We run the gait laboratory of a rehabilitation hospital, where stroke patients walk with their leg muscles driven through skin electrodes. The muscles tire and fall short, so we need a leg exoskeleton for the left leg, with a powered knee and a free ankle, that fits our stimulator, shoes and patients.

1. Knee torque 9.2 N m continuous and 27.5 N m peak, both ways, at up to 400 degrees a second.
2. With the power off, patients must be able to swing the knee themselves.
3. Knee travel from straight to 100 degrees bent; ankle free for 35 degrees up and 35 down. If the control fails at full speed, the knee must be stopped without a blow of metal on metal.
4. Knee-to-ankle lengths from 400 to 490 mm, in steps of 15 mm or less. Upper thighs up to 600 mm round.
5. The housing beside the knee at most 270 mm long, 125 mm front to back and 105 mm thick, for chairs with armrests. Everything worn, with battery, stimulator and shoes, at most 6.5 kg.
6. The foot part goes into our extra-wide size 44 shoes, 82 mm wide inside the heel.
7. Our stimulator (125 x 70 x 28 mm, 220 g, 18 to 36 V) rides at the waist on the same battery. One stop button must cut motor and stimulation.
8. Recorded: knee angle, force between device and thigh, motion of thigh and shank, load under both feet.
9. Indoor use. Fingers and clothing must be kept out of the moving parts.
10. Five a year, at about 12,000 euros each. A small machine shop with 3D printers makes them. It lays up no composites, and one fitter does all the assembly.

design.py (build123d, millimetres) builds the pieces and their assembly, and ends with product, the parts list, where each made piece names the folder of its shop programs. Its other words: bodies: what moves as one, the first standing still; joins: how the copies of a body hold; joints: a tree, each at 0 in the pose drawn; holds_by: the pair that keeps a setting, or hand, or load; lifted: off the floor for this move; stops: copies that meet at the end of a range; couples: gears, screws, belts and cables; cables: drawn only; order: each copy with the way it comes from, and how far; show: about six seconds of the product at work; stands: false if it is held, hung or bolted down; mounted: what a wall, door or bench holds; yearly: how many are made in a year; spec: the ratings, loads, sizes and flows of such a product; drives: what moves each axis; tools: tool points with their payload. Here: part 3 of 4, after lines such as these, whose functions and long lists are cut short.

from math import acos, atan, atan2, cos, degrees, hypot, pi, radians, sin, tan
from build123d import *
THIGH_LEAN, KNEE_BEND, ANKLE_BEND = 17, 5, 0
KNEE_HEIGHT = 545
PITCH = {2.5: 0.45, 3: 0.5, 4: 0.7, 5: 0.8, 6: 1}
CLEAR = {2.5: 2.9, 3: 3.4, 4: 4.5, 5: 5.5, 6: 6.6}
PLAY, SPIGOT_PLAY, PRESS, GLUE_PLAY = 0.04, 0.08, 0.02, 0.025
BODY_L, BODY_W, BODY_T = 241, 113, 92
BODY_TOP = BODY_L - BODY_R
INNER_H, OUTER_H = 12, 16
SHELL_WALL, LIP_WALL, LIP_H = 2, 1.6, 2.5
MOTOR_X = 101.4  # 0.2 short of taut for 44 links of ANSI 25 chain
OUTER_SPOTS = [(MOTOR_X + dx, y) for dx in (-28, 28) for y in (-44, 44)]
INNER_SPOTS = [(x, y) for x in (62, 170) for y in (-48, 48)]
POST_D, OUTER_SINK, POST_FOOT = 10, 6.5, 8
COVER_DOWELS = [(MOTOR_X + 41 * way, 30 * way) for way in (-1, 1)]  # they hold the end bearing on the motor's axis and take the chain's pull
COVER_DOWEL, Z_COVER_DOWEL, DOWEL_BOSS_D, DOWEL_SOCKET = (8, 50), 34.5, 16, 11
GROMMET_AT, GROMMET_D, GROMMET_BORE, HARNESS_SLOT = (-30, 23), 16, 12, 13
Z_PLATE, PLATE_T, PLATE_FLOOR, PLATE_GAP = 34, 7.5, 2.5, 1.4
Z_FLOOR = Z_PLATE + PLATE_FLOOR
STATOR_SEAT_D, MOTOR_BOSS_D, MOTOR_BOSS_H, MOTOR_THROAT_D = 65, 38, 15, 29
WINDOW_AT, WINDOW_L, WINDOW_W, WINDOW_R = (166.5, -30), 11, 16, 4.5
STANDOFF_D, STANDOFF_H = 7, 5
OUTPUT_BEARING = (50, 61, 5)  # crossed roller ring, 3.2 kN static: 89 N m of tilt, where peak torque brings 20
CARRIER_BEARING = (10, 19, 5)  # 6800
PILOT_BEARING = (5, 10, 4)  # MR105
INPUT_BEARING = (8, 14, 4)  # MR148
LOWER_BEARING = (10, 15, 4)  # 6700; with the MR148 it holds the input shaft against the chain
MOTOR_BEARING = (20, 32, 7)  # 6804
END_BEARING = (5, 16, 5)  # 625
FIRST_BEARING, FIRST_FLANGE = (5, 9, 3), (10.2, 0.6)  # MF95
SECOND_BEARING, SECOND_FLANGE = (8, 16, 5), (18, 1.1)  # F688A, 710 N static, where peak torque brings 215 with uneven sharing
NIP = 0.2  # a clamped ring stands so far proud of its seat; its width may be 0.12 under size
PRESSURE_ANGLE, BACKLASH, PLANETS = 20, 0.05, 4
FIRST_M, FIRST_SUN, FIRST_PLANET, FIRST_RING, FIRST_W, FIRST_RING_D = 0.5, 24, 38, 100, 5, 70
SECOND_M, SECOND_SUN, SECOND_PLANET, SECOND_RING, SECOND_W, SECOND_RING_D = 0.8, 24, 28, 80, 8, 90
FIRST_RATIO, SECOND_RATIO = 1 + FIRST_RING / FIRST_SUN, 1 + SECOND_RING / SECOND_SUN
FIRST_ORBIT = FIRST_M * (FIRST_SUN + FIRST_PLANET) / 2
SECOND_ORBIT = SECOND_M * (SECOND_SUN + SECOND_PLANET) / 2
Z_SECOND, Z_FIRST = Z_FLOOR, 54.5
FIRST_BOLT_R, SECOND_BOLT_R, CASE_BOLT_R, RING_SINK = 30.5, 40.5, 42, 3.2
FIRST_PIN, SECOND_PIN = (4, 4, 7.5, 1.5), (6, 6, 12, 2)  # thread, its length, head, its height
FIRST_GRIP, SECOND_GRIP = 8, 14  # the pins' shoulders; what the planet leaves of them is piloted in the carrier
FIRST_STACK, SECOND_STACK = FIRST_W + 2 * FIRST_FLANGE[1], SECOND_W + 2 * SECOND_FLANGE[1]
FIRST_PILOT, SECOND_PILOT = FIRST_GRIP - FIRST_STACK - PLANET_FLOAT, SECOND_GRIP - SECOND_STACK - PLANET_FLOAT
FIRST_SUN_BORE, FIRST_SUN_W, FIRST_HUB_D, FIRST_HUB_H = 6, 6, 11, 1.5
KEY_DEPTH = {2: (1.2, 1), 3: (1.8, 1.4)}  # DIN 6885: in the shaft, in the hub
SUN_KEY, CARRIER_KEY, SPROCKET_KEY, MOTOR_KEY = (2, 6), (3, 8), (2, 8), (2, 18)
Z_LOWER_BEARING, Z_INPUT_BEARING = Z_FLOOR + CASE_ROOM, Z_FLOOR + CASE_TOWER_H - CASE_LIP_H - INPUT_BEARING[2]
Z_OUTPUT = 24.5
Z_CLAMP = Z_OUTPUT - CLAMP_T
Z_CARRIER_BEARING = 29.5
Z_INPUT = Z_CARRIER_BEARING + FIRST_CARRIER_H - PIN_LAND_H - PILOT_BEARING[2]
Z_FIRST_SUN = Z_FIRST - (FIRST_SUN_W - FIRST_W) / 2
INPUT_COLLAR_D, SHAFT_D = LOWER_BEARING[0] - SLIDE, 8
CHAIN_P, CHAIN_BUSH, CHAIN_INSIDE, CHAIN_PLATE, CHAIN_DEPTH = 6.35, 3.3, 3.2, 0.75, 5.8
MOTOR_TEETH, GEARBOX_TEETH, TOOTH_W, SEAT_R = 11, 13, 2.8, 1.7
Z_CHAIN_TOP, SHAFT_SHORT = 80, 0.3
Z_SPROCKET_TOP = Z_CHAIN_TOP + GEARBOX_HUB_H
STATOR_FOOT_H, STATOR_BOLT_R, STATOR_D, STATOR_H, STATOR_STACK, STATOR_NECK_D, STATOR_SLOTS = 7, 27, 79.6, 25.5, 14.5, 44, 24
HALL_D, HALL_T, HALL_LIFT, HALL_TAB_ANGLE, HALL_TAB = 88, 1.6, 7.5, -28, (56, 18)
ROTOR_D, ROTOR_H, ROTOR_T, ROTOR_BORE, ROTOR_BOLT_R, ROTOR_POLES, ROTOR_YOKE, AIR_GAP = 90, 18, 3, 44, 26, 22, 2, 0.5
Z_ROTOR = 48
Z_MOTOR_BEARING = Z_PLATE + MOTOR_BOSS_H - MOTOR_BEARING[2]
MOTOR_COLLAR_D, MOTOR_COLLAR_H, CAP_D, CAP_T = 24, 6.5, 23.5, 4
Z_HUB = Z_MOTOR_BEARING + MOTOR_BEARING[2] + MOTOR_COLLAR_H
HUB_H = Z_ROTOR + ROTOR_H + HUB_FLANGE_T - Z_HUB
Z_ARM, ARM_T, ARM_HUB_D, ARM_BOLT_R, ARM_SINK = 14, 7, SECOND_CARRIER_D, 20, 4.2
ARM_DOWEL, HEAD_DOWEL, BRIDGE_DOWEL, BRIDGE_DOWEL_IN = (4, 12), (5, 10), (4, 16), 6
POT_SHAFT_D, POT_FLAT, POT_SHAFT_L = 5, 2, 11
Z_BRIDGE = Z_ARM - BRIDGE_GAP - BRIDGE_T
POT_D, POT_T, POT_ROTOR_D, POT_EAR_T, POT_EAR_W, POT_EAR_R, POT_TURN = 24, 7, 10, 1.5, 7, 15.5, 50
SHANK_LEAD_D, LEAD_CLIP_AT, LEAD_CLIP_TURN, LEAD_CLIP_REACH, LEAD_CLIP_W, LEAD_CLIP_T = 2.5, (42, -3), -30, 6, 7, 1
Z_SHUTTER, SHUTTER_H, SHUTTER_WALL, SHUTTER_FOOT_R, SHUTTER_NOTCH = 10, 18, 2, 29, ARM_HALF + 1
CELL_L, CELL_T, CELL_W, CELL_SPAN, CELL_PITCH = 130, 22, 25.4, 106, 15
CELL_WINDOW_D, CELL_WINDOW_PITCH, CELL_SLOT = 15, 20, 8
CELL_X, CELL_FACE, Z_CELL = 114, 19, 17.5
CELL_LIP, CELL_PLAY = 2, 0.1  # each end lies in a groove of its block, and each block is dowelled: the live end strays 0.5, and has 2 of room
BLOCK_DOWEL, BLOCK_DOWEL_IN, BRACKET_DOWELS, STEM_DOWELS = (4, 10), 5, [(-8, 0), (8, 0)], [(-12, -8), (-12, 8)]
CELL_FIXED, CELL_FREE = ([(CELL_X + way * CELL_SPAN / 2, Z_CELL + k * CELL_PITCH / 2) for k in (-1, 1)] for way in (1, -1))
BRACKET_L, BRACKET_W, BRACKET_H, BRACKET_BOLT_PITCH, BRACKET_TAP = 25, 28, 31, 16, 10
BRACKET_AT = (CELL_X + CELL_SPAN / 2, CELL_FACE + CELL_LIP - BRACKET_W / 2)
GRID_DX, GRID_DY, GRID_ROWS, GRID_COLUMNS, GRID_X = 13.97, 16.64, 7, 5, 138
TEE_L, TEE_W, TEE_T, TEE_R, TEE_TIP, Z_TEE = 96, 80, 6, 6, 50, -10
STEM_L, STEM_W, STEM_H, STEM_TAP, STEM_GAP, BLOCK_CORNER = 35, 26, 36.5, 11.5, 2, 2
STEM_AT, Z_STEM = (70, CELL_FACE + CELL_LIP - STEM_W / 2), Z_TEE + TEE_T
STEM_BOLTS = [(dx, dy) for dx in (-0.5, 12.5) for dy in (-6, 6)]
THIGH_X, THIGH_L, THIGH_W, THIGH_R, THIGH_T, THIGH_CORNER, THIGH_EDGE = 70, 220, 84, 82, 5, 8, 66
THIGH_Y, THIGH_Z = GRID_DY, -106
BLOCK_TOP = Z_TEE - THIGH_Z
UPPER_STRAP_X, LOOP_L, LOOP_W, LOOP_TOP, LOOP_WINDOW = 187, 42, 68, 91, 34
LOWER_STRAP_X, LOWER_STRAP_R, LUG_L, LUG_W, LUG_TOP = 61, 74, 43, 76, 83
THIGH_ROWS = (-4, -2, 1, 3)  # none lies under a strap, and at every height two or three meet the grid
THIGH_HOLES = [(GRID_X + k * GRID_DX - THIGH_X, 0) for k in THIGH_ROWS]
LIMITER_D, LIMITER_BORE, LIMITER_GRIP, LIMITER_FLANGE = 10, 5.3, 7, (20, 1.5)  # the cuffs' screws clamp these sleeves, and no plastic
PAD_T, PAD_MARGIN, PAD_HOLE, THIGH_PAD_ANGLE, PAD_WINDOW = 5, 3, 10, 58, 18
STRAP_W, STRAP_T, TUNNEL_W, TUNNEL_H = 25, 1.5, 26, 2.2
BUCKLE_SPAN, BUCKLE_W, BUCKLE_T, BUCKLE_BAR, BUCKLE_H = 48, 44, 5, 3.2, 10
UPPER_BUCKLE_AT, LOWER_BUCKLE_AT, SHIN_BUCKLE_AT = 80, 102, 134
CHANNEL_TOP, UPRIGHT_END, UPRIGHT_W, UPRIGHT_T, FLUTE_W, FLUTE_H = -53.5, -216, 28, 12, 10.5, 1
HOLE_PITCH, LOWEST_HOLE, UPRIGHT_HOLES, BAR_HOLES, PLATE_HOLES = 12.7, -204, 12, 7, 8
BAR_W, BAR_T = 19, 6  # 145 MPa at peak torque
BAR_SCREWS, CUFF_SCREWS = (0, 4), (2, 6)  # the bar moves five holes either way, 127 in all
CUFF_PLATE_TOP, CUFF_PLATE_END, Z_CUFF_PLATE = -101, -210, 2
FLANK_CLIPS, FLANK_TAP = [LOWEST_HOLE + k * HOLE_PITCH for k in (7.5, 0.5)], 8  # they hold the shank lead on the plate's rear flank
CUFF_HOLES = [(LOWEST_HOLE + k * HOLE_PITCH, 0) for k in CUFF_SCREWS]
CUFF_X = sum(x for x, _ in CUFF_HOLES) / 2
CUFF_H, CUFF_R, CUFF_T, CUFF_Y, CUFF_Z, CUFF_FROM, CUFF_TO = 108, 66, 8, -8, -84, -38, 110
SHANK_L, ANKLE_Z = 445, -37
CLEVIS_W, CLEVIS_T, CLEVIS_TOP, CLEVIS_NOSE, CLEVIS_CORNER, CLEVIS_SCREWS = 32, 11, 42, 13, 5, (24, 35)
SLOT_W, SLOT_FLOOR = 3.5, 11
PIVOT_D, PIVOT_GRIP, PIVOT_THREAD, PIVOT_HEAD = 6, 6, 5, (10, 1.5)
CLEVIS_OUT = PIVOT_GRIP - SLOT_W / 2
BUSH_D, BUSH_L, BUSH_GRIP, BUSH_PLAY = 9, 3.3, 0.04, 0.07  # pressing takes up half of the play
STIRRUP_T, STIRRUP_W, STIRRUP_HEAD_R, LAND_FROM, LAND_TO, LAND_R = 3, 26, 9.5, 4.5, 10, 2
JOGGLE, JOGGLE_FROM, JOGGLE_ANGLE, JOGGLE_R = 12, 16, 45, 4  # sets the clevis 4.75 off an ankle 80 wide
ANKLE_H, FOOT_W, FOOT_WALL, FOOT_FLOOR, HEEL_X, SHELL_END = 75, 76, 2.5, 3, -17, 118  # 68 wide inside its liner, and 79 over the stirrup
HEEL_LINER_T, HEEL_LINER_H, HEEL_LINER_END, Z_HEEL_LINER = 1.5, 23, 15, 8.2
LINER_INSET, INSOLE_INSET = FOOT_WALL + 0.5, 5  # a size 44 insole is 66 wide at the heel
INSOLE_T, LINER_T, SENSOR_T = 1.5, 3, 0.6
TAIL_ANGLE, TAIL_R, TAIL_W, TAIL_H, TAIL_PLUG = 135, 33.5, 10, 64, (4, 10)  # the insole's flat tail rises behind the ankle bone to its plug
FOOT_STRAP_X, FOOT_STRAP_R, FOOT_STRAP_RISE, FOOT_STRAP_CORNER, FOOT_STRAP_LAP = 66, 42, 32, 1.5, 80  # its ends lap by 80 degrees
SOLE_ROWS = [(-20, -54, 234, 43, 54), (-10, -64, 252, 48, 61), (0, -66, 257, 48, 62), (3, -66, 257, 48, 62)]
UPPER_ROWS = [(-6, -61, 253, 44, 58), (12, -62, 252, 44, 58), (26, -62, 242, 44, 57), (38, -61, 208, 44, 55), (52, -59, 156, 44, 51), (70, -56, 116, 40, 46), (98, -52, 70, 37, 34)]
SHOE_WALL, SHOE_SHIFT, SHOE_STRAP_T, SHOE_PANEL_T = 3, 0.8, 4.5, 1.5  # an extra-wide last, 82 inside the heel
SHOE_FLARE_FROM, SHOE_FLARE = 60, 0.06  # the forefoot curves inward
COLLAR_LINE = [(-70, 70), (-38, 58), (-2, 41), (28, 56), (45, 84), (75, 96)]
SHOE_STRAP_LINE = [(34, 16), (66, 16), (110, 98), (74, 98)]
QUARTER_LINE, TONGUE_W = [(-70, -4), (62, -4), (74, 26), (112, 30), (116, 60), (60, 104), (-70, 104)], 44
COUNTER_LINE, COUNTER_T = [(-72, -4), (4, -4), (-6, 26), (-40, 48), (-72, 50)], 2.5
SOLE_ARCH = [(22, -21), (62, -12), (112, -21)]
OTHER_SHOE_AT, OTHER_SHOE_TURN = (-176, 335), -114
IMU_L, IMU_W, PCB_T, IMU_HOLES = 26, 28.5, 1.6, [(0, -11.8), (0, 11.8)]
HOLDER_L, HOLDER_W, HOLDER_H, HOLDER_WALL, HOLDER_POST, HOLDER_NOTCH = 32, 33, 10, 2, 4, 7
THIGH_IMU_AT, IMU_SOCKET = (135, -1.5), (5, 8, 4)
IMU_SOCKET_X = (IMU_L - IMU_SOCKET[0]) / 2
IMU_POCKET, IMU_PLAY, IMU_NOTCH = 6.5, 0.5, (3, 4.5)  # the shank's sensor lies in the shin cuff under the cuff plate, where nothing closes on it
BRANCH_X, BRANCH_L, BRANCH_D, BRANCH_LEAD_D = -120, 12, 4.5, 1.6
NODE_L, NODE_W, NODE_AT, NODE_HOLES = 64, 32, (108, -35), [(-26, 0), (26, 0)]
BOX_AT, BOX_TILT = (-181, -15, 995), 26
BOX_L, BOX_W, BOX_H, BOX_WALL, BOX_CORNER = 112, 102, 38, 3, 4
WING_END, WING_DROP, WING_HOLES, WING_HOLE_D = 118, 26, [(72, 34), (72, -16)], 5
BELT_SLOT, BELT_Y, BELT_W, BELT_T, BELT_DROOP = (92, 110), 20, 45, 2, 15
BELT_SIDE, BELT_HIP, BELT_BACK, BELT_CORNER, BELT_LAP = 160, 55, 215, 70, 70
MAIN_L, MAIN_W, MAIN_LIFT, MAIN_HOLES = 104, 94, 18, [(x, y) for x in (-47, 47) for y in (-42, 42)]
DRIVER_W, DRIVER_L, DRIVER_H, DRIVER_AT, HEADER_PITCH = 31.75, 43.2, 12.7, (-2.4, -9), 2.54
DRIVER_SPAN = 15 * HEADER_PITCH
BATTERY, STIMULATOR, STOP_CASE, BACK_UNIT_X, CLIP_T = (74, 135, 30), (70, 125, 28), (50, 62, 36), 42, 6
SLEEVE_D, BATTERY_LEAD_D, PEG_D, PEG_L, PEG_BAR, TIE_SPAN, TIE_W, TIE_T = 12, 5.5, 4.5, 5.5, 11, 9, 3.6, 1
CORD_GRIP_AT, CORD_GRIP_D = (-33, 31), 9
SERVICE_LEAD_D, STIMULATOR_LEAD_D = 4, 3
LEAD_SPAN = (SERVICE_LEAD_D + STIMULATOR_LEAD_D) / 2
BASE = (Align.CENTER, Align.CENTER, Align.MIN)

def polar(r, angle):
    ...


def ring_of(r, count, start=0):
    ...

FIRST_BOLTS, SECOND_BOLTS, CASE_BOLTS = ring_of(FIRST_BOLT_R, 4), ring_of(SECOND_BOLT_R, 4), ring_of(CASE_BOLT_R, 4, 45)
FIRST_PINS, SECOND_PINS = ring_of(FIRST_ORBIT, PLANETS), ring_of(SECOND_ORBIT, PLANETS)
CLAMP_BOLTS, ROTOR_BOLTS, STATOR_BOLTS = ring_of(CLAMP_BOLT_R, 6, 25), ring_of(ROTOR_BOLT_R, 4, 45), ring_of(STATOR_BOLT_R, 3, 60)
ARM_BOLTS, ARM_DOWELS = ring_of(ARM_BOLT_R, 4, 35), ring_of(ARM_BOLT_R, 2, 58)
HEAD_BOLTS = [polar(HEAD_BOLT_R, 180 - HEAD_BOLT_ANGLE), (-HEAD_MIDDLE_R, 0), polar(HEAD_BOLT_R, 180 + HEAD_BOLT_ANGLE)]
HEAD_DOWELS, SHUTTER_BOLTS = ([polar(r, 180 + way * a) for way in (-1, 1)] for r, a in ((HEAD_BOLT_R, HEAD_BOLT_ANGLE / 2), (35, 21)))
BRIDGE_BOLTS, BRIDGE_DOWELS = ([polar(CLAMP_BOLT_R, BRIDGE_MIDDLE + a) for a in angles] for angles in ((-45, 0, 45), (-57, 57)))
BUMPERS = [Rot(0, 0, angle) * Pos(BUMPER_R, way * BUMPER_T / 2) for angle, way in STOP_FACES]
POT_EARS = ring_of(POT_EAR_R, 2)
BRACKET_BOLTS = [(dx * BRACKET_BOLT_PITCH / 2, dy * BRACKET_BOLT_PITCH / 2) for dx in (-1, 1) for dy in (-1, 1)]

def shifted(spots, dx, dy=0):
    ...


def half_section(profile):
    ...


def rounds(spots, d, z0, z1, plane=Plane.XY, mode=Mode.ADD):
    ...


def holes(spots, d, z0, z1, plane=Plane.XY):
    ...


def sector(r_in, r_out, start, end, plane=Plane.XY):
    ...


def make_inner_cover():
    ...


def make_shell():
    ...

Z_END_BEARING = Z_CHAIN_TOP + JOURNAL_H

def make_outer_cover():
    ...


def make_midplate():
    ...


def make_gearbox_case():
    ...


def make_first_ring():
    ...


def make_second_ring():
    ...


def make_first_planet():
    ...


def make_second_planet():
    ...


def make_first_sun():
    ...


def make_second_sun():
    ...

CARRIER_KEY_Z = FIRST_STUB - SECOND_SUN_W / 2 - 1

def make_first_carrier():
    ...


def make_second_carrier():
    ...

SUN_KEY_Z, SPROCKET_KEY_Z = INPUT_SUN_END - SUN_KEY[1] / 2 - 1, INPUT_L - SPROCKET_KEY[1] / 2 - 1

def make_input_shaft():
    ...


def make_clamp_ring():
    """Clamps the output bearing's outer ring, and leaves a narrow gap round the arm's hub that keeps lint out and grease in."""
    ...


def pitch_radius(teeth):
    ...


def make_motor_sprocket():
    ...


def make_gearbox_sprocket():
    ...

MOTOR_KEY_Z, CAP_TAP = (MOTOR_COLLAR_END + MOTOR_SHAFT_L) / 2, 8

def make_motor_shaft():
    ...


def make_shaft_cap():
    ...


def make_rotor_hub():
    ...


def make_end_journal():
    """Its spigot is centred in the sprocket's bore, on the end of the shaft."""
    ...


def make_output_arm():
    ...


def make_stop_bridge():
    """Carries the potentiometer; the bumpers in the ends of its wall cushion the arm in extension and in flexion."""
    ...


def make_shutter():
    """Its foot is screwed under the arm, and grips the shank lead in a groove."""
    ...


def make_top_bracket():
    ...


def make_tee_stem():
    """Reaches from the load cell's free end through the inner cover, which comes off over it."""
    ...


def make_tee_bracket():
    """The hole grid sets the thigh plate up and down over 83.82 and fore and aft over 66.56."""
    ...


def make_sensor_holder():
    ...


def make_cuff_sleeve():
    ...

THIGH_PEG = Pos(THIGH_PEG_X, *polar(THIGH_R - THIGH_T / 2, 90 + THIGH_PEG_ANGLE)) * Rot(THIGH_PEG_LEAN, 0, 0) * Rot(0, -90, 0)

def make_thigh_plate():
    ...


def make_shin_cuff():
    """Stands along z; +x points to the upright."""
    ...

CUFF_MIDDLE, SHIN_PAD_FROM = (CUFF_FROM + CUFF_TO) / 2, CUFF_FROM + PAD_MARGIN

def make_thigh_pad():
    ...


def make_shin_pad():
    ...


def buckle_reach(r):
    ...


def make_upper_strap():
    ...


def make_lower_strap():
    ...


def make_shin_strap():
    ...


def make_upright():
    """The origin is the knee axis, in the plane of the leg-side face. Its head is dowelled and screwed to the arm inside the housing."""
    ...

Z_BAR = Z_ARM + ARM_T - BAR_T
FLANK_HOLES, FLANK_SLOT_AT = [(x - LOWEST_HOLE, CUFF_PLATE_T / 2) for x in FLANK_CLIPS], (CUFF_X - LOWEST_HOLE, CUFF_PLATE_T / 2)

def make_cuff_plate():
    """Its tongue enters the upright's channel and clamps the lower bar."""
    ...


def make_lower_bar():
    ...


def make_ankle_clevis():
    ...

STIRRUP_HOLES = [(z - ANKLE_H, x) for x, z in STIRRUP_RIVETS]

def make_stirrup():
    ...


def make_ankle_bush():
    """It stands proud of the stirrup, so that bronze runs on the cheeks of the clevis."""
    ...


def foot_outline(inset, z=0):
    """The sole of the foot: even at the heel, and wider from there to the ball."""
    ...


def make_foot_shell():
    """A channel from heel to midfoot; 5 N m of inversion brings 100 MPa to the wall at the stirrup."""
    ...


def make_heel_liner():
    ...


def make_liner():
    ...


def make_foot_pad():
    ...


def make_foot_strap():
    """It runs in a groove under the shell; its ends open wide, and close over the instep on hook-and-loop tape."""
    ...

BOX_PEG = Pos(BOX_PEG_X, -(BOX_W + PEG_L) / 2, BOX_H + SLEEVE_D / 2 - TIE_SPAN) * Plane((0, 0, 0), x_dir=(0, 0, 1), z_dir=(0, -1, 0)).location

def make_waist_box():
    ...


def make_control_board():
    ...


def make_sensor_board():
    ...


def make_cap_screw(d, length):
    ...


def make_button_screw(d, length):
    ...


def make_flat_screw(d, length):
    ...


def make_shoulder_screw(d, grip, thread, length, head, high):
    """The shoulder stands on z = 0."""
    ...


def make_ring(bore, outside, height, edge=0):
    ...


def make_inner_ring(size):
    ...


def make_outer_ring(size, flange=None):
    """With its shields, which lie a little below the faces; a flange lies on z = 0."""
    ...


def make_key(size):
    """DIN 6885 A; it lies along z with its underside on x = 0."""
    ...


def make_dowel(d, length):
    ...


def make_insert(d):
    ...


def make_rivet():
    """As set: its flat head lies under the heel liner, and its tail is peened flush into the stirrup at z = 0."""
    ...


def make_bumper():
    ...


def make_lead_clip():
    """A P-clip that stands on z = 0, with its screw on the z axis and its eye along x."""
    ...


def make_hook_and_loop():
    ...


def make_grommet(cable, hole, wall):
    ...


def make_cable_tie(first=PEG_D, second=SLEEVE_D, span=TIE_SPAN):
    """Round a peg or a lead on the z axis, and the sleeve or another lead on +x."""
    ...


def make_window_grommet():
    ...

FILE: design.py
def make_stator():
    bore, stack = MOTOR_BOSS_D + PLAY, STATOR_H - STATOR_STACK
    with BuildPart() as stator:
        with BuildSketch(Plane.XY.offset(stack)):
            Circle(STATOR_D / 2)
            with PolarLocations(STATOR_D / 2 - 5.5, STATOR_SLOTS):
                Rectangle(13, 1.6, mode=Mode.SUBTRACT)
        extrude(amount=STATOR_STACK)
        rounds([(0, 0)], STATOR_SEAT_D - 0.4, 0, STATOR_FOOT_H)
        rounds([(0, 0)], STATOR_NECK_D, STATOR_FOOT_H, stack)
        with BuildSketch(Plane.XY.offset(HALL_LIFT)):
            Circle(HALL_D / 2)
            Rectangle(*HALL_TAB, rotation=HALL_TAB_ANGLE, align=(Align.MIN, Align.CENTER))
        extrude(amount=HALL_T)
        with Locations(Rot(0, 0, HALL_TAB_ANGLE) * Pos(HALL_TAB[0], 0, HALL_LIFT + HALL_T)):
            Box(9, HALL_TAB[1], 9, align=(Align.MAX, Align.CENTER, Align.MIN))
        holes([(0, 0)], bore, 0, STATOR_H)
        holes(STATOR_BOLTS, 3, 0, STATOR_FOOT_H)
    return stator.part


def make_rotor():
    gap_r, yoke_r = STATOR_D / 2 + AIR_GAP, ROTOR_D / 2 - ROTOR_YOKE
    with BuildPart() as rotor:
        revolve(half_section([(yoke_r, 0), (ROTOR_D / 2, 0), (ROTOR_D / 2, ROTOR_H, 1.5), (ROTOR_BORE / 2, ROTOR_H), (ROTOR_BORE / 2, ROTOR_H - ROTOR_T), (yoke_r, ROTOR_H - ROTOR_T)]), Axis.Z)
        with BuildSketch():
            with PolarLocations(0, ROTOR_POLES):
                add(sector(gap_r, yoke_r + 0.5, -160 / ROTOR_POLES, 160 / ROTOR_POLES))
        extrude(amount=ROTOR_H - ROTOR_T - 1)
        holes(ROTOR_BOLTS, 3, 0, ROTOR_H)
        holes(ring_of(35.5, 8, 22.5), 7, ROTOR_H - ROTOR_T, ROTOR_H)
    return rotor.part


INPUT_TURN = KNEE_BEND * SECOND_RATIO * FIRST_RATIO


def chain_pins():
    """The pins lie in the seats of both sprockets and evenly along the two runs; also gives the motor's angle."""
    big, small = pitch_radius(GEARBOX_TEETH), pitch_radius(MOTOR_TEETH)

    def seats(r, teeth, seat, start):
        first = start + (seat - start + 180 / teeth) % (360 / teeth) - 180 / teeth
        return [polar(r, a) for a in (first + k * 360 / teeth for k in range(teeth)) if a < start + 180 + 180 / teeth]

    def run(a, b):
        links = round(hypot(b[0] - a[0], b[1] - a[1]) / CHAIN_P)
        return [(a[0] + (b[0] - a[0]) * k / links, a[1] + (b[1] - a[1]) * k / links) for k in range(1, links)]

    wrap = seats(big, GEARBOX_TEETH, INPUT_TURN, 90)
    motor_turn = degrees(acos((wrap[0][0] + round((MOTOR_X - wrap[0][0]) / CHAIN_P) * CHAIN_P - MOTOR_X) / small))
    other = shifted(seats(small, MOTOR_TEETH, motor_turn, -90), MOTOR_X)
    return wrap + run(wrap[-1], other[0]) + other + run(other[-1], wrap[0]), motor_turn


def make_chain():
    pins = chain_pins()[0]
    links = list(zip(pins, pins[1:] + pins[:1]))
    with BuildPart() as chain:
        for layer in (0, 1):
            with BuildSketch(*[Plane.XY.offset(way * (CHAIN_INSIDE / 2 + (layer + 0.5) * CHAIN_PLATE)) for way in (-1, 1)]):
                for a, b in links[layer::2]:
                    SlotCenterPoint(((a[0] + b[0]) / 2, (a[1] + b[1]) / 2), b, CHAIN_DEPTH - 0.7 * layer)
            extrude(amount=CHAIN_PLATE / 2, both=True)
        rounds(pins, CHAIN_BUSH, -CHAIN_INSIDE / 2, CHAIN_INSIDE / 2)
    return chain.part


def make_potentiometer():
    with BuildPart() as body:
        rounds([(0, 0)], POT_D, 0, POT_T)
        with BuildSketch():
            SlotCenterToCenter(2 * POT_EAR_R, POT_EAR_W)
        extrude(amount=POT_EAR_T)
        with Locations((0, POT_D / 2, POT_T / 2)):
            Box(9, 8, 4)
        holes([(0, 0)], POT_ROTOR_D, 0, POT_T)
        holes(POT_EARS, CLEAR[2.5], 0, POT_EAR_T)
    return body.part


def make_wiper():
    with BuildPart() as wiper:
        with BuildSketch():
            Circle(POT_SHAFT_D / 2)
            with Locations((POT_FLAT, 0)):
                Rectangle(POT_SHAFT_D, POT_SHAFT_D, align=(Align.MIN, Align.CENTER), mode=Mode.SUBTRACT)
        socket = extrude(amount=POT_T, mode=Mode.PRIVATE)
        rounds([(0, 0)], POT_ROTOR_D - 2 * PLAY, 0, POT_T)
        add(socket, mode=Mode.SUBTRACT)
    return wiper.part


CELL_HOLES = shifted(CELL_FIXED + CELL_FREE, -CELL_X, -Z_CELL)


def make_load_cell():
    """It measures along y."""
    with BuildPart() as cell:
        Box(CELL_L, CELL_T, CELL_W)
        with BuildSketch():
            Rectangle(CELL_WINDOW_PITCH, CELL_SLOT)
            with GridLocations(CELL_WINDOW_PITCH, 0, 2, 1):
                Circle(CELL_WINDOW_D / 2)
        extrude(amount=CELL_W, both=True, mode=Mode.SUBTRACT)
        holes(CELL_HOLES, 6, -CELL_T, CELL_T, Plane.XZ)
    return cell.part


def make_inertial_sensor():
    with BuildPart() as sensor:
        Box(IMU_L, IMU_W, PCB_T, align=BASE)
        with Locations((0, 0, PCB_T)):
            Box(5.2, 3.8, 1.1, align=BASE)
            with Locations((-IMU_SOCKET_X, 0)):
                Box(*IMU_SOCKET, align=BASE)
        holes(IMU_HOLES, CLEAR[2.5], 0, PCB_T)
    return sensor.part


def make_motor_driver():
    """It stands on two pin headers."""
    deck = DRIVER_H - PCB_T - 2.6
    with BuildPart() as driver:
        with Locations((0, 0, deck)):
            Box(DRIVER_W, DRIVER_L, PCB_T, align=BASE)
        for pins, rows, y in ((9, 2, (HEADER_PITCH - DRIVER_SPAN) / 2), (11, 1, DRIVER_SPAN / 2)):
            with Locations((0, y)):
                Box(pins * HEADER_PITCH, rows * HEADER_PITCH, deck, align=BASE)
        with Locations((0, -7, deck + PCB_T)), GridLocations(8, 8, 3, 2):
            Box(5, 6, 1, align=BASE)
        with Locations((0, 9, deck + PCB_T)), GridLocations(14, 0, 2, 1):
            Box(10, 10, DRIVER_H - deck - PCB_T, align=BASE)
    return driver.part


def buckle_frame():
    """Two side rails and the round bars that the webbing turns on."""
    with BuildSketch() as rails:
        RectangleRounded(BUCKLE_SPAN + BUCKLE_T, BUCKLE_W, BUCKLE_T)
        with GridLocations(BUCKLE_SPAN + 2, 0, 2, 1):
            Rectangle(11, TUNNEL_W, mode=Mode.SUBTRACT)
    extrude(rails.sketch, amount=BUCKLE_T / 2, both=True)
    rounds([(way * BUCKLE_SPAN / 2, 0) for way in (-1, 1)], BUCKLE_BAR, -TUNNEL_W / 2 - 1, TUNNEL_W / 2 + 1, Plane.XZ)


def make_snap_buckle():
    with BuildPart() as buckle:
        buckle_frame()
        with BuildSketch():
            RectangleRounded(BUCKLE_SPAN - 12, BUCKLE_W - 2, 4)
        extrude(amount=BUCKLE_H)
        fillet(buckle.edges().group_by(Axis.Z)[-1], 3)
        with Locations((3, 0, BUCKLE_H / 2)), GridLocations(0, BUCKLE_W + 6, 1, 2):
            Cylinder(9, BUCKLE_H / 2, align=BASE, mode=Mode.SUBTRACT)
        with Locations((-11, 0, BUCKLE_H)):
            Box(1, BUCKLE_W, 3, mode=Mode.SUBTRACT)
        with Locations((2, 0, BUCKLE_H / 2 - 1)), GridLocations(0, 17, 1, 2):
            Box(BUCKLE_SPAN - 15, 13, BUCKLE_H - 2, mode=Mode.SUBTRACT)
    return buckle.part


def make_cam_buckle():
    with BuildPart() as buckle:
        buckle_frame()
        with BuildSketch():
            with Locations((8, 0)):
                RectangleRounded(22, BUCKLE_W - 4, 8)
        extrude(amount=BUCKLE_H - 2)
        fillet(buckle.edges().group_by(Axis.Z)[-1], 3)
        with Locations((-11, 0)):
            Box(4, TUNNEL_W + 6, BUCKLE_T, mode=Mode.SUBTRACT)
        rounds([(-16, BUCKLE_T / 2), (-6, BUCKLE_T / 2)], BUCKLE_T, 1 - BUCKLE_W / 2, BUCKLE_W / 2 - 1, Plane.XZ)
    return buckle.part


def make_insole_plate():
    with BuildPart() as plate:
        extrude(foot_outline(INSOLE_INSET), amount=INSOLE_T)
    return plate.part


SENSOR_SPOTS = [(-28, -13), (-28, 13), (80, 20), (150, -28), (152, 0), (148, 28), (205, -14), (196, 16)]
TAIL = Pos(HEEL_X, 0) * Rot(0, 0, TAIL_ANGLE) * Pos(TAIL_R, 0)


def make_sensor_insole():
    with BuildPart() as insole:
        extrude(foot_outline(INSOLE_INSET), amount=SENSOR_T / 2)
        rounds(SENSOR_SPOTS, 18, SENSOR_T / 2, SENSOR_T)
        with Locations(TAIL):
            Box(TAIL_W, TAIL_W, SENSOR_T / 2, align=(Align.MAX, Align.CENTER, Align.MIN))
            Box(SENSOR_T / 2, TAIL_W, TAIL_H, align=(Align.MAX, Align.CENTER, Align.MIN))
        with Locations(TAIL * Pos(-SENSOR_T / 2, 0, TAIL_H)):
            Box(TAIL_PLUG[0], TAIL_W, TAIL_PLUG[1], align=(Align.MIN, Align.CENTER, Align.MIN))
    return insole.part


LAST_SPACING = [0, 4, 8, 15, 22, 27.5, 32, 36.5, 42, 49, 56, 60, 64]  # of the twelve points round each outline

def last(rows, grow=0.0):
    """A smooth solid through level outlines of a left shoe."""
    sections = []
    for k, (z, heel, toe, back, ball) in enumerate(rows):
        heel, toe, back, ball = heel - grow, toe + grow, back + grow, ball + grow
        waist, tread = heel + 1.05 * back, toe - 1.3 * ball
        side = [(heel + 0.3 * back, 0.72 * back), (waist, back), ((waist + tread) / 2, (back + ball) / 2), (tread, ball), (toe - 0.36 * ball, 0.66 * ball)]
        points = [(heel, 0), *[(x, -y) for x, y in side], (toe, -0.08 * ball), *side[::-1]]
        level = z + grow * (0 < k)
        sections.append(Wire([Edge.make_spline([Vector(x, y + SHOE_SHIFT - SHOE_FLARE * max(0, x - SHOE_FLARE_FROM), level) for x, y in points], periodic=True, parameters=LAST_SPACING)]))
    return Solid.make_loft(sections)


def shoe_panel(outline, thickness, corner):
    """A layer of leather on the upper, inside an outline seen from the side."""
    with BuildPart() as panel:
        add(last(UPPER_ROWS, thickness))
        with BuildSketch(Plane.XZ) as side:
            Polygon(*outline, align=None)
            fillet(side.vertices(), corner)
        extrude(amount=FOOT_W, both=True, mode=Mode.INTERSECT)
    return panel.part


def make_left_shoe():
    with BuildPart() as shoe:
        add(shoe_panel(QUARTER_LINE, SHOE_PANEL_T, 12))
        with Locations((0, SHOE_SHIFT, 0)):
            Box(2 * SHELL_END + 4, TONGUE_W, 2 * ANKLE_H, align=(Align.MIN, Align.CENTER, Align.CENTER), mode=Mode.SUBTRACT)
        add(last(UPPER_ROWS))
        add(shoe_panel(COUNTER_LINE, COUNTER_T, 8))
        add(shoe_panel(SHOE_STRAP_LINE, SHOE_STRAP_T, 8))
        add(last(SOLE_ROWS))
        with BuildPart(mode=Mode.SUBTRACT):
            add(last(UPPER_ROWS, -SHOE_WALL))
            split(bisect_by=Plane.XY)
        with BuildSketch(Plane.XZ):
            with BuildLine():
                Spline(*COLLAR_LINE)
                Polyline(COLLAR_LINE[-1], (COLLAR_LINE[-1][0], 120), (COLLAR_LINE[0][0], 120), COLLAR_LINE[0])
            make_face()
            with BuildLine():
                ThreePointArc(*SOLE_ARCH)
                Line(SOLE_ARCH[0], SOLE_ARCH[-1])
            make_face()
        extrude(amount=FOOT_W, both=True, mode=Mode.SUBTRACT)
    return shoe.part


def make_right_shoe():
    return mirror(make_left_shoe(), Plane.XZ)


def make_right_insole():
    return mirror(make_sensor_insole(), Plane.XZ)


def make_transmitter():
    """Its clip hooks over the shoe's collar; +y points away from the foot."""
    collar, jaw = SHOE_WALL + SHOE_PANEL_T, 1.5
    with BuildPart() as radio:
        with Locations((0, collar / 2 + jaw, -15)):
            Box(56, 18, 42, align=(Align.CENTER, Align.MIN, Align.CENTER))
        fillet(radio.edges(), 3)
        with Locations((0, 0, -15)):
            Box(14, collar + 2 * jaw, 18 + jaw, align=BASE)
            Box(14, collar, 18, align=BASE, mode=Mode.SUBTRACT)
    return radio.part


def make_service_plug():
    with BuildPart() as housing:
        Box(12, 7, 16, align=(Align.CENTER, Align.CENTER, Align.MAX))
        fillet(housing.edges().filter_by(Axis.Z), 1)
        with Locations((0, 0, -16)):
            Box(10, 5, 14, mode=Mode.SUBTRACT)
    return housing.part


BELT_BEND = BOX_WALL + BELT_T / 2 + 0.2


def make_belt():
    """In the box's frame: behind its back, out through both slots, and round the waist."""
    half = [(BELT_SLOT[0] + 3, -BELT_T / 2), (BELT_SLOT[1] - 3, BELT_BEND), (WING_END + 12, BELT_BEND), (BELT_SIDE, -BELT_HIP), (BELT_SIDE, -BELT_BACK)]
    with BuildPart() as belt:
        with BuildSketch(Plane.XZ) as middle:
            Polygon(*half[::-1], *[(-x, z) for x, z in half], align=None)
            for (x, z), radius in zip(half, (10, 10, 18, BELT_CORNER, BELT_CORNER)):
                fillet([v for v in middle.vertices() if hypot(abs(v.X) - x, v.Y - z) < 0.01], radius)
            inside = offset(amount=-BELT_T / 2, mode=Mode.PRIVATE)
            offset(amount=BELT_T / 2)
            add(inside, mode=Mode.SUBTRACT)
            with Locations((BELT_SIDE, BELT_CORNER - BELT_BACK)):  # the hook-and-loop lap is one with the ring
                Rectangle(1.5 * BELT_T, BELT_LAP, align=(Align.MIN, Align.MIN))
        extrude(amount=BELT_BACK, both=True)
        with Locations(Pos(0, BELT_Y, 0) * Rot(-BELT_DROOP, 0, 0)):
            Box(4 * BELT_SIDE, BELT_W * cos(radians(BELT_DROOP)), 4 * BELT_BACK, mode=Mode.INTERSECT)
    return belt.part


def belt_case(size):
    """A case from z = BELT_T / 2 up, with a spring clip on its back that grips the belt."""
    with BuildSketch(Plane.XY.offset(BELT_T / 2)) as plan:
        RectangleRounded(size[0], size[1], 8)
    case = extrude(plan.sketch, amount=size[2], mode=Mode.PRIVATE)
    add(case.fillet(4, case.edges().group_by(Axis.Z)[-1]))
    with Locations((0, 0, BELT_T / 2 - CLIP_T)):
        Box(30, BELT_W + 12, CLIP_T, align=BASE)
    with Locations((0, -6, 0)):
        Box(30, BELT_W + 14, BELT_T - 0.4, mode=Mode.SUBTRACT)


def make_battery():
    with BuildPart() as battery:
        belt_case(BATTERY)
        rounds([(0, BATTERY[2] / 2)], 12, BATTERY[1] / 2 - 1, BATTERY[1] / 2 + 6, Plane.XZ)
    return battery.part


def make_stimulator():
    with BuildPart() as stimulator:
        belt_case(STIMULATOR)
        rounds([(0, STIMULATOR[2] / 2)], 10, STIMULATOR[1] / 2 - 1, STIMULATOR[1] / 2 + 6, Plane.XZ)
        with Locations((0, 15, STIMULATOR[2] + BELT_T / 2)), GridLocations(13, 16, 4, 2):
            Cylinder(3, 8, mode=Mode.SUBTRACT)
    return stimulator.part


def make_stop_case():
    with BuildPart() as case:
        belt_case(STOP_CASE)
        rounds([(x, STOP_CASE[2] / 2) for x in (-12, 12)], 12, STOP_CASE[1] / 2 - 1, STOP_CASE[1] / 2 + 6, Plane.XZ)
        holes([(0, 0)], 16, STOP_CASE[2] - 10, STOP_CASE[2] + BELT_T)
    return case.part


def make_stop_button():
    with BuildPart() as button:
        revolve(half_section([(0, 0), (8, 0), (8, 18), (16, 18), (16, 26, 3), (0, 26)]), Axis.Z)
    return button.part


# ---------------------------------------------------------------- frames

THIGH = Pos(0, 0, KNEE_HEIGHT) * Rot(-THIGH_LEAN, 0, 0) * Plane((0, 0, 0), x_dir=(0, 0, 1), z_dir=(1, 0, 0)).location
SHANK = THIGH * Rot(0, 0, KNEE_BEND)
CARRIER = THIGH * Rot(0, 0, KNEE_BEND * SECOND_RATIO)
INPUT = THIGH * Rot(0, 0, INPUT_TURN)
MOTOR = THIGH * Pos(MOTOR_X, 0)
ROTOR = MOTOR * Rot(0, 0, chain_pins()[1])
CLEVIS = SHANK * Pos(-SHANK_L, 0, ANKLE_Z)
STIRRUP = CLEVIS * Rot(0, 0, ANKLE_BEND)
FOOT = STIRRUP * Plane((-ANKLE_H, 0, -(STIRRUP_T + FOOT_W) / 2 - JOGGLE), x_dir=(0, 1, 0), z_dir=(1, 0, 0)).location
OTHER_FOOT = Pos(*OTHER_SHOE_AT, -SOLE_ROWS[0][0]) * Rot(0, 0, OTHER_SHOE_TURN)
BOX = Pos(*BOX_AT) * Rot(90 + BOX_TILT, 0, 0)
FLIP = Rot(180, 0, 0)
PLATE = THIGH * Pos(THIGH_X, THIGH_Y, THIGH_Z)
NODE = THIGH * Pos(*NODE_AT, Z_PLATE - STANDOFF_H) * FLIP
POT = THIGH * Pos(0, 0, Z_BRIDGE) * Rot(0, 0, POT_TURN) * FLIP
LEAD_CLIPS = [THIGH * Pos(*LEAD_CLIP_AT, Z_BRIDGE) * Rot(0, 0, LEAD_CLIP_TURN) * FLIP,
              *[SHANK * Pos(LOWEST_HOLE + x, -UPRIGHT_W / 2, Z_CUFF_PLATE + z) * Rot(90, 0, 0) for x, z in FLANK_HOLES]]
CLIP_EYE = (LEAD_CLIP_REACH, SHANK_LEAD_D / 2 + LEAD_CLIP_T)
BRANCH = LEAD_CLIPS[1] * Pos(BRANCH_X - FLANK_CLIPS[0], *CLIP_EYE) * Rot(0, -90, 0)
CUFF = SHANK * Pos(0, CUFF_Y)
HOLDER = THIGH * Pos(*THIGH_IMU_AT, Z_PLATE) * FLIP
THIGH_IMU, SHANK_IMU = HOLDER * Pos(0, 0, HOLDER_POST), SHANK * Pos(CUFF_X, 0, Z_CUFF_PLATE - IMU_POCKET)
THIGH_SLEEVES = [PLATE * Pos(x, y, BLOCK_TOP - LIMITER_GRIP) for x, y in THIGH_HOLES]
GRID_SLEEVES = [f for f, row in zip(THIGH_SLEEVES, THIGH_ROWS) if abs(row) <= GRID_ROWS // 2]
SHIN_SLEEVES = [SHANK * Pos(x, y, Z_CUFF_PLATE - LIMITER_GRIP) for x, y in CUFF_HOLES]
TIES = [BOX * BOX_PEG, PLATE * THIGH_PEG]
LEAD_TIE = BOX * Pos(162, 44, 21) * Rot(0, 0, -45) * Rot(0, 90, 0)


def round_limb(frame, x, z, angle):
    """A frame whose z runs down the limb, and whose x is turned forward from the outer side by angle."""
    return frame * Plane((x, 0, z), x_dir=(0, sin(radians(angle)), cos(radians(angle))), z_dir=(-1, 0, 0)).location


def buckle_on(strap, r):
    return strap * Plane((buckle_reach(r), 0, 0), x_dir=(0, -1, 0), z_dir=(1, 0, 0)).location


def on_belt(x, z, turn, tilt=0):
    return BOX * Pos(x, BELT_Y + z * tan(radians(BELT_DROOP)), z) * Rot(tilt, 0, 0) * Rot(0, turn, 0)


UPPER_STRAP = round_limb(PLATE, UPPER_STRAP_X, 0, UPPER_BUCKLE_AT)
LOWER_STRAP = round_limb(PLATE, LOWER_STRAP_X, THIGH_R - LOWER_STRAP_R, LOWER_BUCKLE_AT)
SHIN_STRAP = round_limb(CUFF, CUFF_X, CUFF_Z, SHIN_BUCKLE_AT)
BATTERY_AT, STIMULATOR_AT = on_belt(-BACK_UNIT_X, -BELT_BACK, 180), on_belt(BACK_UNIT_X, -BELT_BACK, 180)
STOP_AT = on_belt(-BELT_SIDE, -BELT_BACK / 2, -90, -BELT_DROOP)
SERVICE_AT = Pos(-5, -48, 982) * Rot(0, -13, 0)
RADIO_AT = OTHER_FOOT * Pos(1, -45.6, 39.5) * Rot(0, 0, 175)


def planet_frames(carrier, orbit, angle, ring, planet):
    """Where the planets stand when their carrier has turned so far."""
    return [carrier * Rot(0, 0, k * 360 / PLANETS) * Pos(orbit, 0) * Rot(0, 0, (180 - angle * ring) / planet) for k in range(PLANETS)]


FIRST_AT = planet_frames(CARRIER, FIRST_ORBIT, KNEE_BEND * SECOND_RATIO, FIRST_RING, FIRST_PLANET)
SECOND_AT = planet_frames(SHANK, SECOND_ORBIT, KNEE_BEND, SECOND_RING, SECOND_PLANET)
Z_FIRST_LAND, Z_SECOND_LAND = Z_FIRST - FIRST_FLANGE[1], Z_SECOND - SECOND_FLANGE[1]
FIRST_BEARINGS_AT = [f * side for f in FIRST_AT for side in (Pos(0, 0, Z_FIRST_LAND), Pos(0, 0, Z_FIRST_LAND + FIRST_STACK) * FLIP)]
SECOND_BEARINGS_AT = [f * side for f in SECOND_AT for side in (Pos(0, 0, Z_SECOND_LAND), Pos(0, 0, Z_SECOND_LAND + SECOND_STACK) * FLIP)]


def up(z):
    return Pos(0, 0, z)


def each(frame, spots, z, shape, turn=Location()):
    return [frame * Pos(x, y, z) * turn * shape for x, y in spots]


def key_on(shaft, d, key, z):
    return shaft * Pos(d / 2 - KEY_DEPTH[key[0]][0], 0, z) * make_key(key)


if __name__ == "__main__":
    m3x10, m3x6, m3x8, m4x16, m6x40 = (make_cap_screw(*size) for size in ((3, 10), (3, 6), (3, 8), (4, 16), (6, 40)))
    flat_m3, button_m5, button_m4 = make_flat_screw(3, 8), make_button_screw(5, 16), make_button_screw(4, 10)
    first_planet, second_planet, clip, imu = make_first_planet(), make_second_planet(), make_lead_clip(), make_inertial_sensor()
    first_inner, first_outer = make_inner_ring(FIRST_BEARING), make_outer_ring(FIRST_BEARING, FIRST_FLANGE)
    second_inner, second_outer = make_inner_ring(SECOND_BEARING), make_outer_ring(SECOND_BEARING, SECOND_FLANGE)
    block_dowel, sleeve, snap_buckle, bumper = make_dowel(*BLOCK_DOWEL), make_cuff_sleeve(), make_snap_buckle(), make_bumper()
    assembly = Compound(children=[
        THIGH * up(Z_PLATE) * make_midplate(),  # Midplate-1
        THIGH * make_inner_cover(),  # Inner cover-1
        THIGH * up(INNER_H) * make_shell(),  # Shell-1
        THIGH * up(BODY_T - OUTER_H) * make_outer_cover(),  # Outer cover-1
        *each(THIGH, COVER_DOWELS, Z_COVER_DOWEL, make_dowel(*COVER_DOWEL)),  # Cover dowel
        *each(THIGH, OUTER_SPOTS, BODY_T - OUTER_SINK, make_cap_screw(3, 50)),  # Outer cover screw
        *each(THIGH, INNER_SPOTS, Z_PLATE - POST_FOOT, make_cap_screw(3, 14), FLIP),  # Inner cover screw
        THIGH * Pos(BODY_TOP - SHELL_WALL, *GROMMET_AT) * Rot(0, 90, 0) * make_grommet(GROMMET_BORE, GROMMET_D, SHELL_WALL),  # Grommet-1
        THIGH * Pos(*WINDOW_AT, Z_PLATE) * make_window_grommet(),  # Window grommet-1

        THIGH * up(Z_OUTPUT) * make_outer_ring(OUTPUT_BEARING),  # Output bearing outer-1
        SHANK * up(Z_OUTPUT) * make_inner_ring(OUTPUT_BEARING),  # Output bearing inner-1
        THIGH * up(Z_CLAMP) * make_clamp_ring(),  # Clamp ring-1
        *each(THIGH, CLAMP_BOLTS, Z_CLAMP, flat_m3, FLIP),  # Clamp screw
        SHANK * up(Z_OUTPUT) * make_second_carrier(),  # Second carrier-1
        *each(SHANK, ARM_DOWELS, Z_OUTPUT - ARM_DOWEL[1] / 2, make_dowel(*ARM_DOWEL)),  # Dowel
        *[f * up(Z_SECOND) * second_planet for f in SECOND_AT],  # Second planet
        *[f * second_outer for f in SECOND_BEARINGS_AT],  # Second planet bearing outer
        *[f * second_inner for f in SECOND_BEARINGS_AT],  # Second planet bearing inner
        *each(SHANK, SECOND_PINS, Z_SECOND_LAND - SECOND_PILOT, make_shoulder_screw(SECOND_BEARING[0], SECOND_GRIP, *SECOND_PIN)),  # Second planet pin
        SHANK * up(Z_CARRIER_BEARING) * make_outer_ring(CARRIER_BEARING),  # Carrier bearing outer-1
        CARRIER * up(Z_CARRIER_BEARING) * make_inner_ring(CARRIER_BEARING),  # Carrier bearing inner-1
        CARRIER * up(Z_CARRIER_BEARING) * make_first_carrier(),  # First carrier-1
        CARRIER * up(Z_CARRIER_BEARING + CARRIER_BEARING[2]) * make_second_sun(),  # Second sun-1
        key_on(CARRIER, CARRIER_BEARING[0], CARRIER_KEY, Z_CARRIER_BEARING + CARRIER_KEY_Z),  # Second sun key-1
        *[f * up(Z_FIRST) * first_planet for f in FIRST_AT],  # First planet
        *[f * first_outer for f in FIRST_BEARINGS_AT],  # First planet bearing outer
        *[f * first_inner for f in FIRST_BEARINGS_AT],  # First planet bearing inner
        *each(CARRIER, FIRST_PINS, Z_FIRST_LAND - FIRST_PILOT, make_shoulder_screw(FIRST_BEARING[0], FIRST_GRIP, *FIRST_PIN)),  # First planet pin
        CARRIER * up(Z_INPUT) * make_outer_ring(PILOT_BEARING),  # Pilot bearing outer-1
        INPUT * up(Z_INPUT) * make_inner_ring(PILOT_BEARING),  # Pilot bearing inner-1
        INPUT * up(Z_INPUT) * make_input_shaft(),  # Input shaft-1
        INPUT * up(Z_FIRST_SUN) * make_first_sun(),  # First sun-1
        key_on(INPUT, FIRST_SUN_BORE, SUN_KEY, Z_INPUT + SUN_KEY_Z),  # First sun key-1
        THIGH * up(Z_FLOOR) * make_gearbox_case(),  # Gearbox case-1
        THIGH * up(Z_FIRST) * make_first_ring(),  # First ring-1
        THIGH * up(Z_SECOND) * make_second_ring(),  # Second ring-1
        *each(THIGH, FIRST_BOLTS, Z_FIRST, m3x10, FLIP),  # First ring screw
        *each(THIGH, SECOND_BOLTS, Z_SECOND + RING_SINK, m3x10, FLIP),  # Second ring screw
        *each(THIGH, CASE_BOLTS, Z_PLATE, make_cap_screw(3, 16), FLIP),  # Case screw
        THIGH * up(Z_INPUT_BEARING) * make_outer_ring(INPUT_BEARING),  # Input bearing outer-1
        INPUT * up(Z_INPUT_BEARING) * make_inner_ring(INPUT_BEARING),  # Input bearing inner-1
        THIGH * up(Z_LOWER_BEARING) * make_outer_ring(LOWER_BEARING),  # Lower input bearing outer-1
        INPUT * up(Z_LOWER_BEARING) * make_inner_ring(LOWER_BEARING),  # Lower input bearing inner-1
        INPUT * up(Z_SPROCKET_TOP) * FLIP * make_gearbox_sprocket(),  # Gearbox sprocket-1
        key_on(INPUT, SHAFT_D, SPROCKET_KEY, Z_INPUT + SPROCKET_KEY_Z),  # Sprocket key-1
        INPUT * up(Z_SPROCKET_TOP) * make_ring(4.3, 12, 1),  # Sprocket washer-1
        INPUT * up(Z_SPROCKET_TOP + 1) * button_m4,  # Sprocket screw-1
        THIGH * up(Z_CHAIN_TOP - TOOTH_W / 2) * make_chain(),  # Chain-1

        MOTOR * up(Z_FLOOR) * make_stator(),  # Stator-1
        *each(MOTOR, STATOR_BOLTS, Z_PLATE, make_button_screw(3, 8), FLIP),  # Stator screw
        MOTOR * up(Z_MOTOR_BEARING) * make_outer_ring(MOTOR_BEARING),  # Motor bearing outer-1
        ROTOR * up(Z_MOTOR_BEARING) * make_inner_ring(MOTOR_BEARING),  # Motor bearing inner-1
        ROTOR * up(Z_MOTOR_BEARING) * make_motor_shaft(),  # Motor shaft-1
        ROTOR * up(Z_MOTOR_BEARING - CAP_T) * make_shaft_cap(),  # Shaft cap-1
        ROTOR * up(Z_MOTOR_BEARING - CAP_T) * FLIP * button_m4,  # Shaft cap screw-1
        key_on(ROTOR, SHAFT_D, MOTOR_KEY, Z_MOTOR_BEARING + MOTOR_KEY_Z),  # Motor key-1
        ROTOR * up(Z_HUB) * make_rotor_hub(),  # Rotor hub-1
        ROTOR * up(Z_ROTOR) * make_rotor(),  # Rotor-1
        *each(ROTOR, ROTOR_BOLTS, Z_HUB + HUB_H, m3x6),  # Rotor screw
        ROTOR * up(Z_HUB + HUB_H) * make_motor_sprocket(),  # Motor sprocket-1
        ROTOR * up(Z_CHAIN_TOP) * make_end_journal(),  # End journal-1
        MOTOR * up(Z_END_BEARING) * make_outer_ring(END_BEARING),  # End bearing outer-1
        ROTOR * up(Z_END_BEARING) * make_inner_ring(END_BEARING),  # End bearing inner-1

        SHANK * up(Z_ARM) * make_output_arm(),  # Output arm-1
        *each(SHANK, ARM_BOLTS, Z_ARM + ARM_SINK, m4x16, FLIP),  # Arm screw
        SHANK * up(Z_SHUTTER) * make_shutter(),  # Shutter-1
        *each(SHANK, SHUTTER_BOLTS, Z_SHUTTER, make_button_screw(3, 10), FLIP),  # Shutter screw
        THIGH * up(Z_BRIDGE) * make_stop_bridge(),  # Stop bridge-1
        *each(THIGH, BRIDGE_BOLTS, Z_BRIDGE, make_cap_screw(3, 20), FLIP),  # Bridge screw
        *each(THIGH, BRIDGE_DOWELS, Z_OUTPUT + NIP + BRIDGE_DOWEL_IN, make_dowel(*BRIDGE_DOWEL), FLIP),  # Bridge dowel
        *[THIGH * up(Z_ARM) * place * bumper for place in BUMPERS],  # Bumper
        *[f * clip for f in LEAD_CLIPS],  # Lead clip
        *[f * up(LEAD_CLIP_T) * m3x8 for f in LEAD_CLIPS],  # Lead clip screw
        BRANCH * make_ring(SHANK_LEAD_D, BRANCH_D, BRANCH_L),  # Branch sleeve-1
        POT * make_potentiometer(),  # Potentiometer-1
        SHANK * up(Z_BRIDGE) * FLIP * make_wiper(),  # Potentiometer wiper-1
        *each(POT, POT_EARS, POT_EAR_T, make_cap_screw(2.5, 5)),  # Potentiometer screw
        HOLDER * make_sensor_holder(),  # Sensor holder-1
        *[f * imu for f in (THIGH_IMU, SHANK_IMU)],  # Inertial sensor
        *each(THIGH_IMU, IMU_HOLES, PCB_T, make_cap_screw(2.5, 10)),  # Sensor screw
        *each(SHANK_IMU, IMU_HOLES, 0, make_insert(2.5)),  # Cuff insert
        *each(SHANK_IMU, IMU_HOLES, PCB_T, make_cap_screw(2.5, 6)),  # Shank sensor screw
        NODE * make_sensor_board(),  # Sensor board-1
        *each(NODE, NODE_HOLES, PCB_T, m3x8),  # Sensor board screw

        THIGH * Pos(*BRACKET_AT, Z_PLATE - BRACKET_H) * make_top_bracket(),  # Top bracket-1
        *each(THIGH, shifted(BRACKET_BOLTS, *BRACKET_AT), Z_PLATE + PLATE_T, m4x16),  # Bracket screw
        *each(THIGH, shifted(BRACKET_DOWELS, *BRACKET_AT), Z_PLATE - BLOCK_DOWEL_IN, block_dowel),  # Bracket dowel
        THIGH * Pos(CELL_X, CELL_FACE + CELL_T / 2, Z_CELL) * make_load_cell(),  # Load cell-1
        *[THIGH * Pos(x, CELL_FACE + CELL_LIP - BRACKET_W, z) * Rot(90, 0, 0) * m6x40 for x, z in CELL_FIXED],  # Cell screw
        THIGH * Pos(*STEM_AT, Z_STEM) * make_tee_stem(),  # Tee stem-1
        *[THIGH * Pos(x, CELL_FACE + CELL_LIP - STEM_W, z) * Rot(90, 0, 0) * m6x40 for x, z in CELL_FREE],  # Stem screw
        THIGH * Pos(GRID_X, 0, Z_TEE) * make_tee_bracket(),  # Tee bracket-1
        *each(THIGH, shifted(STEM_BOLTS, *STEM_AT), Z_TEE, make_flat_screw(5, 16), FLIP),  # Tee screw
        *each(THIGH, shifted(STEM_DOWELS, *STEM_AT), Z_STEM + BLOCK_DOWEL_IN, block_dowel, FLIP),  # Tee dowel
        PLATE * make_thigh_plate(),  # Thigh plate-1
        *[f * sleeve for f in THIGH_SLEEVES + SHIN_SLEEVES],  # Cuff sleeve
        *[f * up(-LIMITER_FLANGE[1]) * FLIP * button_m5 for f in GRID_SLEEVES],  # Thigh plate screw
        round_limb(PLATE, THIGH_L / 2, 0, -THIGH_PAD_ANGLE / 2) * make_thigh_pad(),  # Thigh pad-1
        UPPER_STRAP * make_upper_strap(),  # Upper thigh strap-1
        buckle_on(UPPER_STRAP, THIGH_R) * make_cam_buckle(),  # Cam buckle-1
        LOWER_STRAP * make_lower_strap(),  # Lower thigh strap-1
        buckle_on(LOWER_STRAP, LOWER_STRAP_R) * snap_buckle,  # Snap buckle-1

        SHANK * up(Z_ARM) * make_upright(),  # Upright-1
        *each(SHANK, HEAD_BOLTS, Z_ARM + UPRIGHT_T, make_button_screw(5, 12)),  # Upright screw
        *each(SHANK, HEAD_DOWELS, Z_ARM + 1, make_dowel(*HEAD_DOWEL)),  # Upright dowel
        SHANK * Pos(LOWEST_HOLE, 0, Z_BAR + BAR_T / 2) * make_lower_bar(),  # Lower bar-1
        SHANK * Pos(LOWEST_HOLE, 0, Z_CUFF_PLATE) * make_cuff_plate(),  # Cuff plate-1
        *each(SHANK, [(LOWEST_HOLE + k * HOLE_PITCH, 0) for k in BAR_SCREWS], Z_ARM + UPRIGHT_T - FLUTE_H, make_button_screw(5, 20)),  # Bar screw
        round_limb(CUFF, CUFF_X, CUFF_Z, 0) * make_shin_cuff(),  # Shin cuff-1
        *[f * up(-LIMITER_FLANGE[1]) * FLIP * button_m5 for f in SHIN_SLEEVES],  # Cuff screw
        round_limb(CUFF, CUFF_X, CUFF_Z, SHIN_PAD_FROM) * make_shin_pad(),  # Shin pad-1
        SHIN_STRAP * make_shin_strap(),  # Shin strap-1
        buckle_on(SHIN_STRAP, CUFF_R) * snap_buckle,  # Snap buckle-2
        CLEVIS * make_ankle_clevis(),  # Ankle clevis-1
        *each(CLEVIS, [(x, 0) for x in CLEVIS_SCREWS], CLEVIS_OUT, make_flat_screw(4, 10)),  # Clevis screw
        CLEVIS * up(-SLOT_W / 2) * make_shoulder_screw(PIVOT_D, PIVOT_GRIP, 5, PIVOT_THREAD, *PIVOT_HEAD),  # Pivot screw-1

        STIRRUP * make_stirrup(),  # Stirrup-1

        STIRRUP * up(-BUSH_L / 2) * make_ankle_bush(),  # Ankle bush-1
        *each(STIRRUP, STIRRUP_HOLES, STIRRUP_T / 2 - JOGGLE, make_rivet()),  # Stirrup rivet
        FOOT * make_foot_shell(),  # Foot shell-1
        FOOT * up(Z_HEEL_LINER) * make_heel_liner(),  # Heel liner-1
        FOOT * make_foot_pad(),  # Foot pad-1
        FOOT * up(FOOT_FLOOR) * make_insole_plate(),  # Insole plate-1
        FOOT * up(FOOT_FLOOR + INSOLE_T) * make_liner(),  # Liner-1
        FOOT * up(FOOT_FLOOR + INSOLE_T + LINER_T) * make_sensor_insole(),  # Left sensor insole-1
        FOOT * Pos(FOOT_STRAP_X, -STRAP_T) * make_foot_strap(),  # Foot strap-1
        FOOT * Pos(FOOT_STRAP_X, -STRAP_T, FOOT_STRAP_RISE) * make_hook_and_loop(),  # Hook-and-loop tape-1
        FOOT * make_left_shoe(),  # Left shoe-1
        OTHER_FOOT * make_right_shoe(),  # Right shoe-1
        OTHER_FOOT * make_right_insole(),  # Right sensor insole-1
        RADIO_AT * make_transmitter(),  # Foot transmitter-1

        BOX * make_waist_box(),  # Waist box-1
        *each(BOX, MAIN_HOLES, MAIN_LIFT, make_insert(3)),  # Insert
        BOX * up(MAIN_LIFT) * make_control_board(),  # Control board-1
        BOX * Pos(*DRIVER_AT, MAIN_LIFT + PCB_T) * make_motor_driver(),  # Motor driver-1
        *each(BOX, MAIN_HOLES, MAIN_LIFT + PCB_T, m3x6),  # Control board screw
        BOX * Pos(-BOX_L / 2, *CORD_GRIP_AT) * Rot(0, 90, 0) * make_grommet(BATTERY_LEAD_D, CORD_GRIP_D, BOX_WALL),  # Cord grip-1
        *[f * make_cable_tie() for f in TIES],  # Cable tie
        LEAD_TIE * make_cable_tie(SERVICE_LEAD_D, STIMULATOR_LEAD_D, LEAD_SPAN),  # Lead tie-1
        SERVICE_AT * make_service_plug(),  # Service plug-1
        BOX * make_belt(),  # Belt-1
        BATTERY_AT * make_battery(),  # Battery-1
        STIMULATOR_AT * make_stimulator(),  # Stimulator-1
        STOP_AT * make_stop_case(),  # Stop switch-1
        STOP_AT * up(STOP_CASE[2] - 10) * make_stop_button(),  # Stop button-1
    ])


# ---------------------------------------------------------------- product

def spot(frame, *point):
    return [round(v, 2) for v in (frame * Pos(*point)).position]


def way(frame, *direction):
    return [round(v, 4) for v in (frame * Pos(*direction)).position - frame.position]


def copies(name, count):
    return [f"{name}-{k + 1}" for k in range(count)]


def made(folder, material, finish, **more):
    return {"folder": folder, "material": material, "finish": finish, **more}


def bought(name, material, finish, grams, **more):
    return {"bought": name, "material": material, "finish": finish, "grams": grams, **more}


def bearing(name, label, grams):
    return {f"{name} outer": bought(label, "bearing steel 100Cr6", "steel", round(0.7 * grams, 1)),
            f"{name} inner": bought(label, "bearing steel 100Cr6", "steel", round(0.3 * grams, 1))}


def thread(male, d, start, end):
    return {"male": male, "d": d, "pitch": PITCH[d], "from": list(start), "to": list(end)}


def tapped(spots, d, z0, z1):
    return [thread(False, d, (x, y, z0), (x, y, z1)) for x, y in spots]
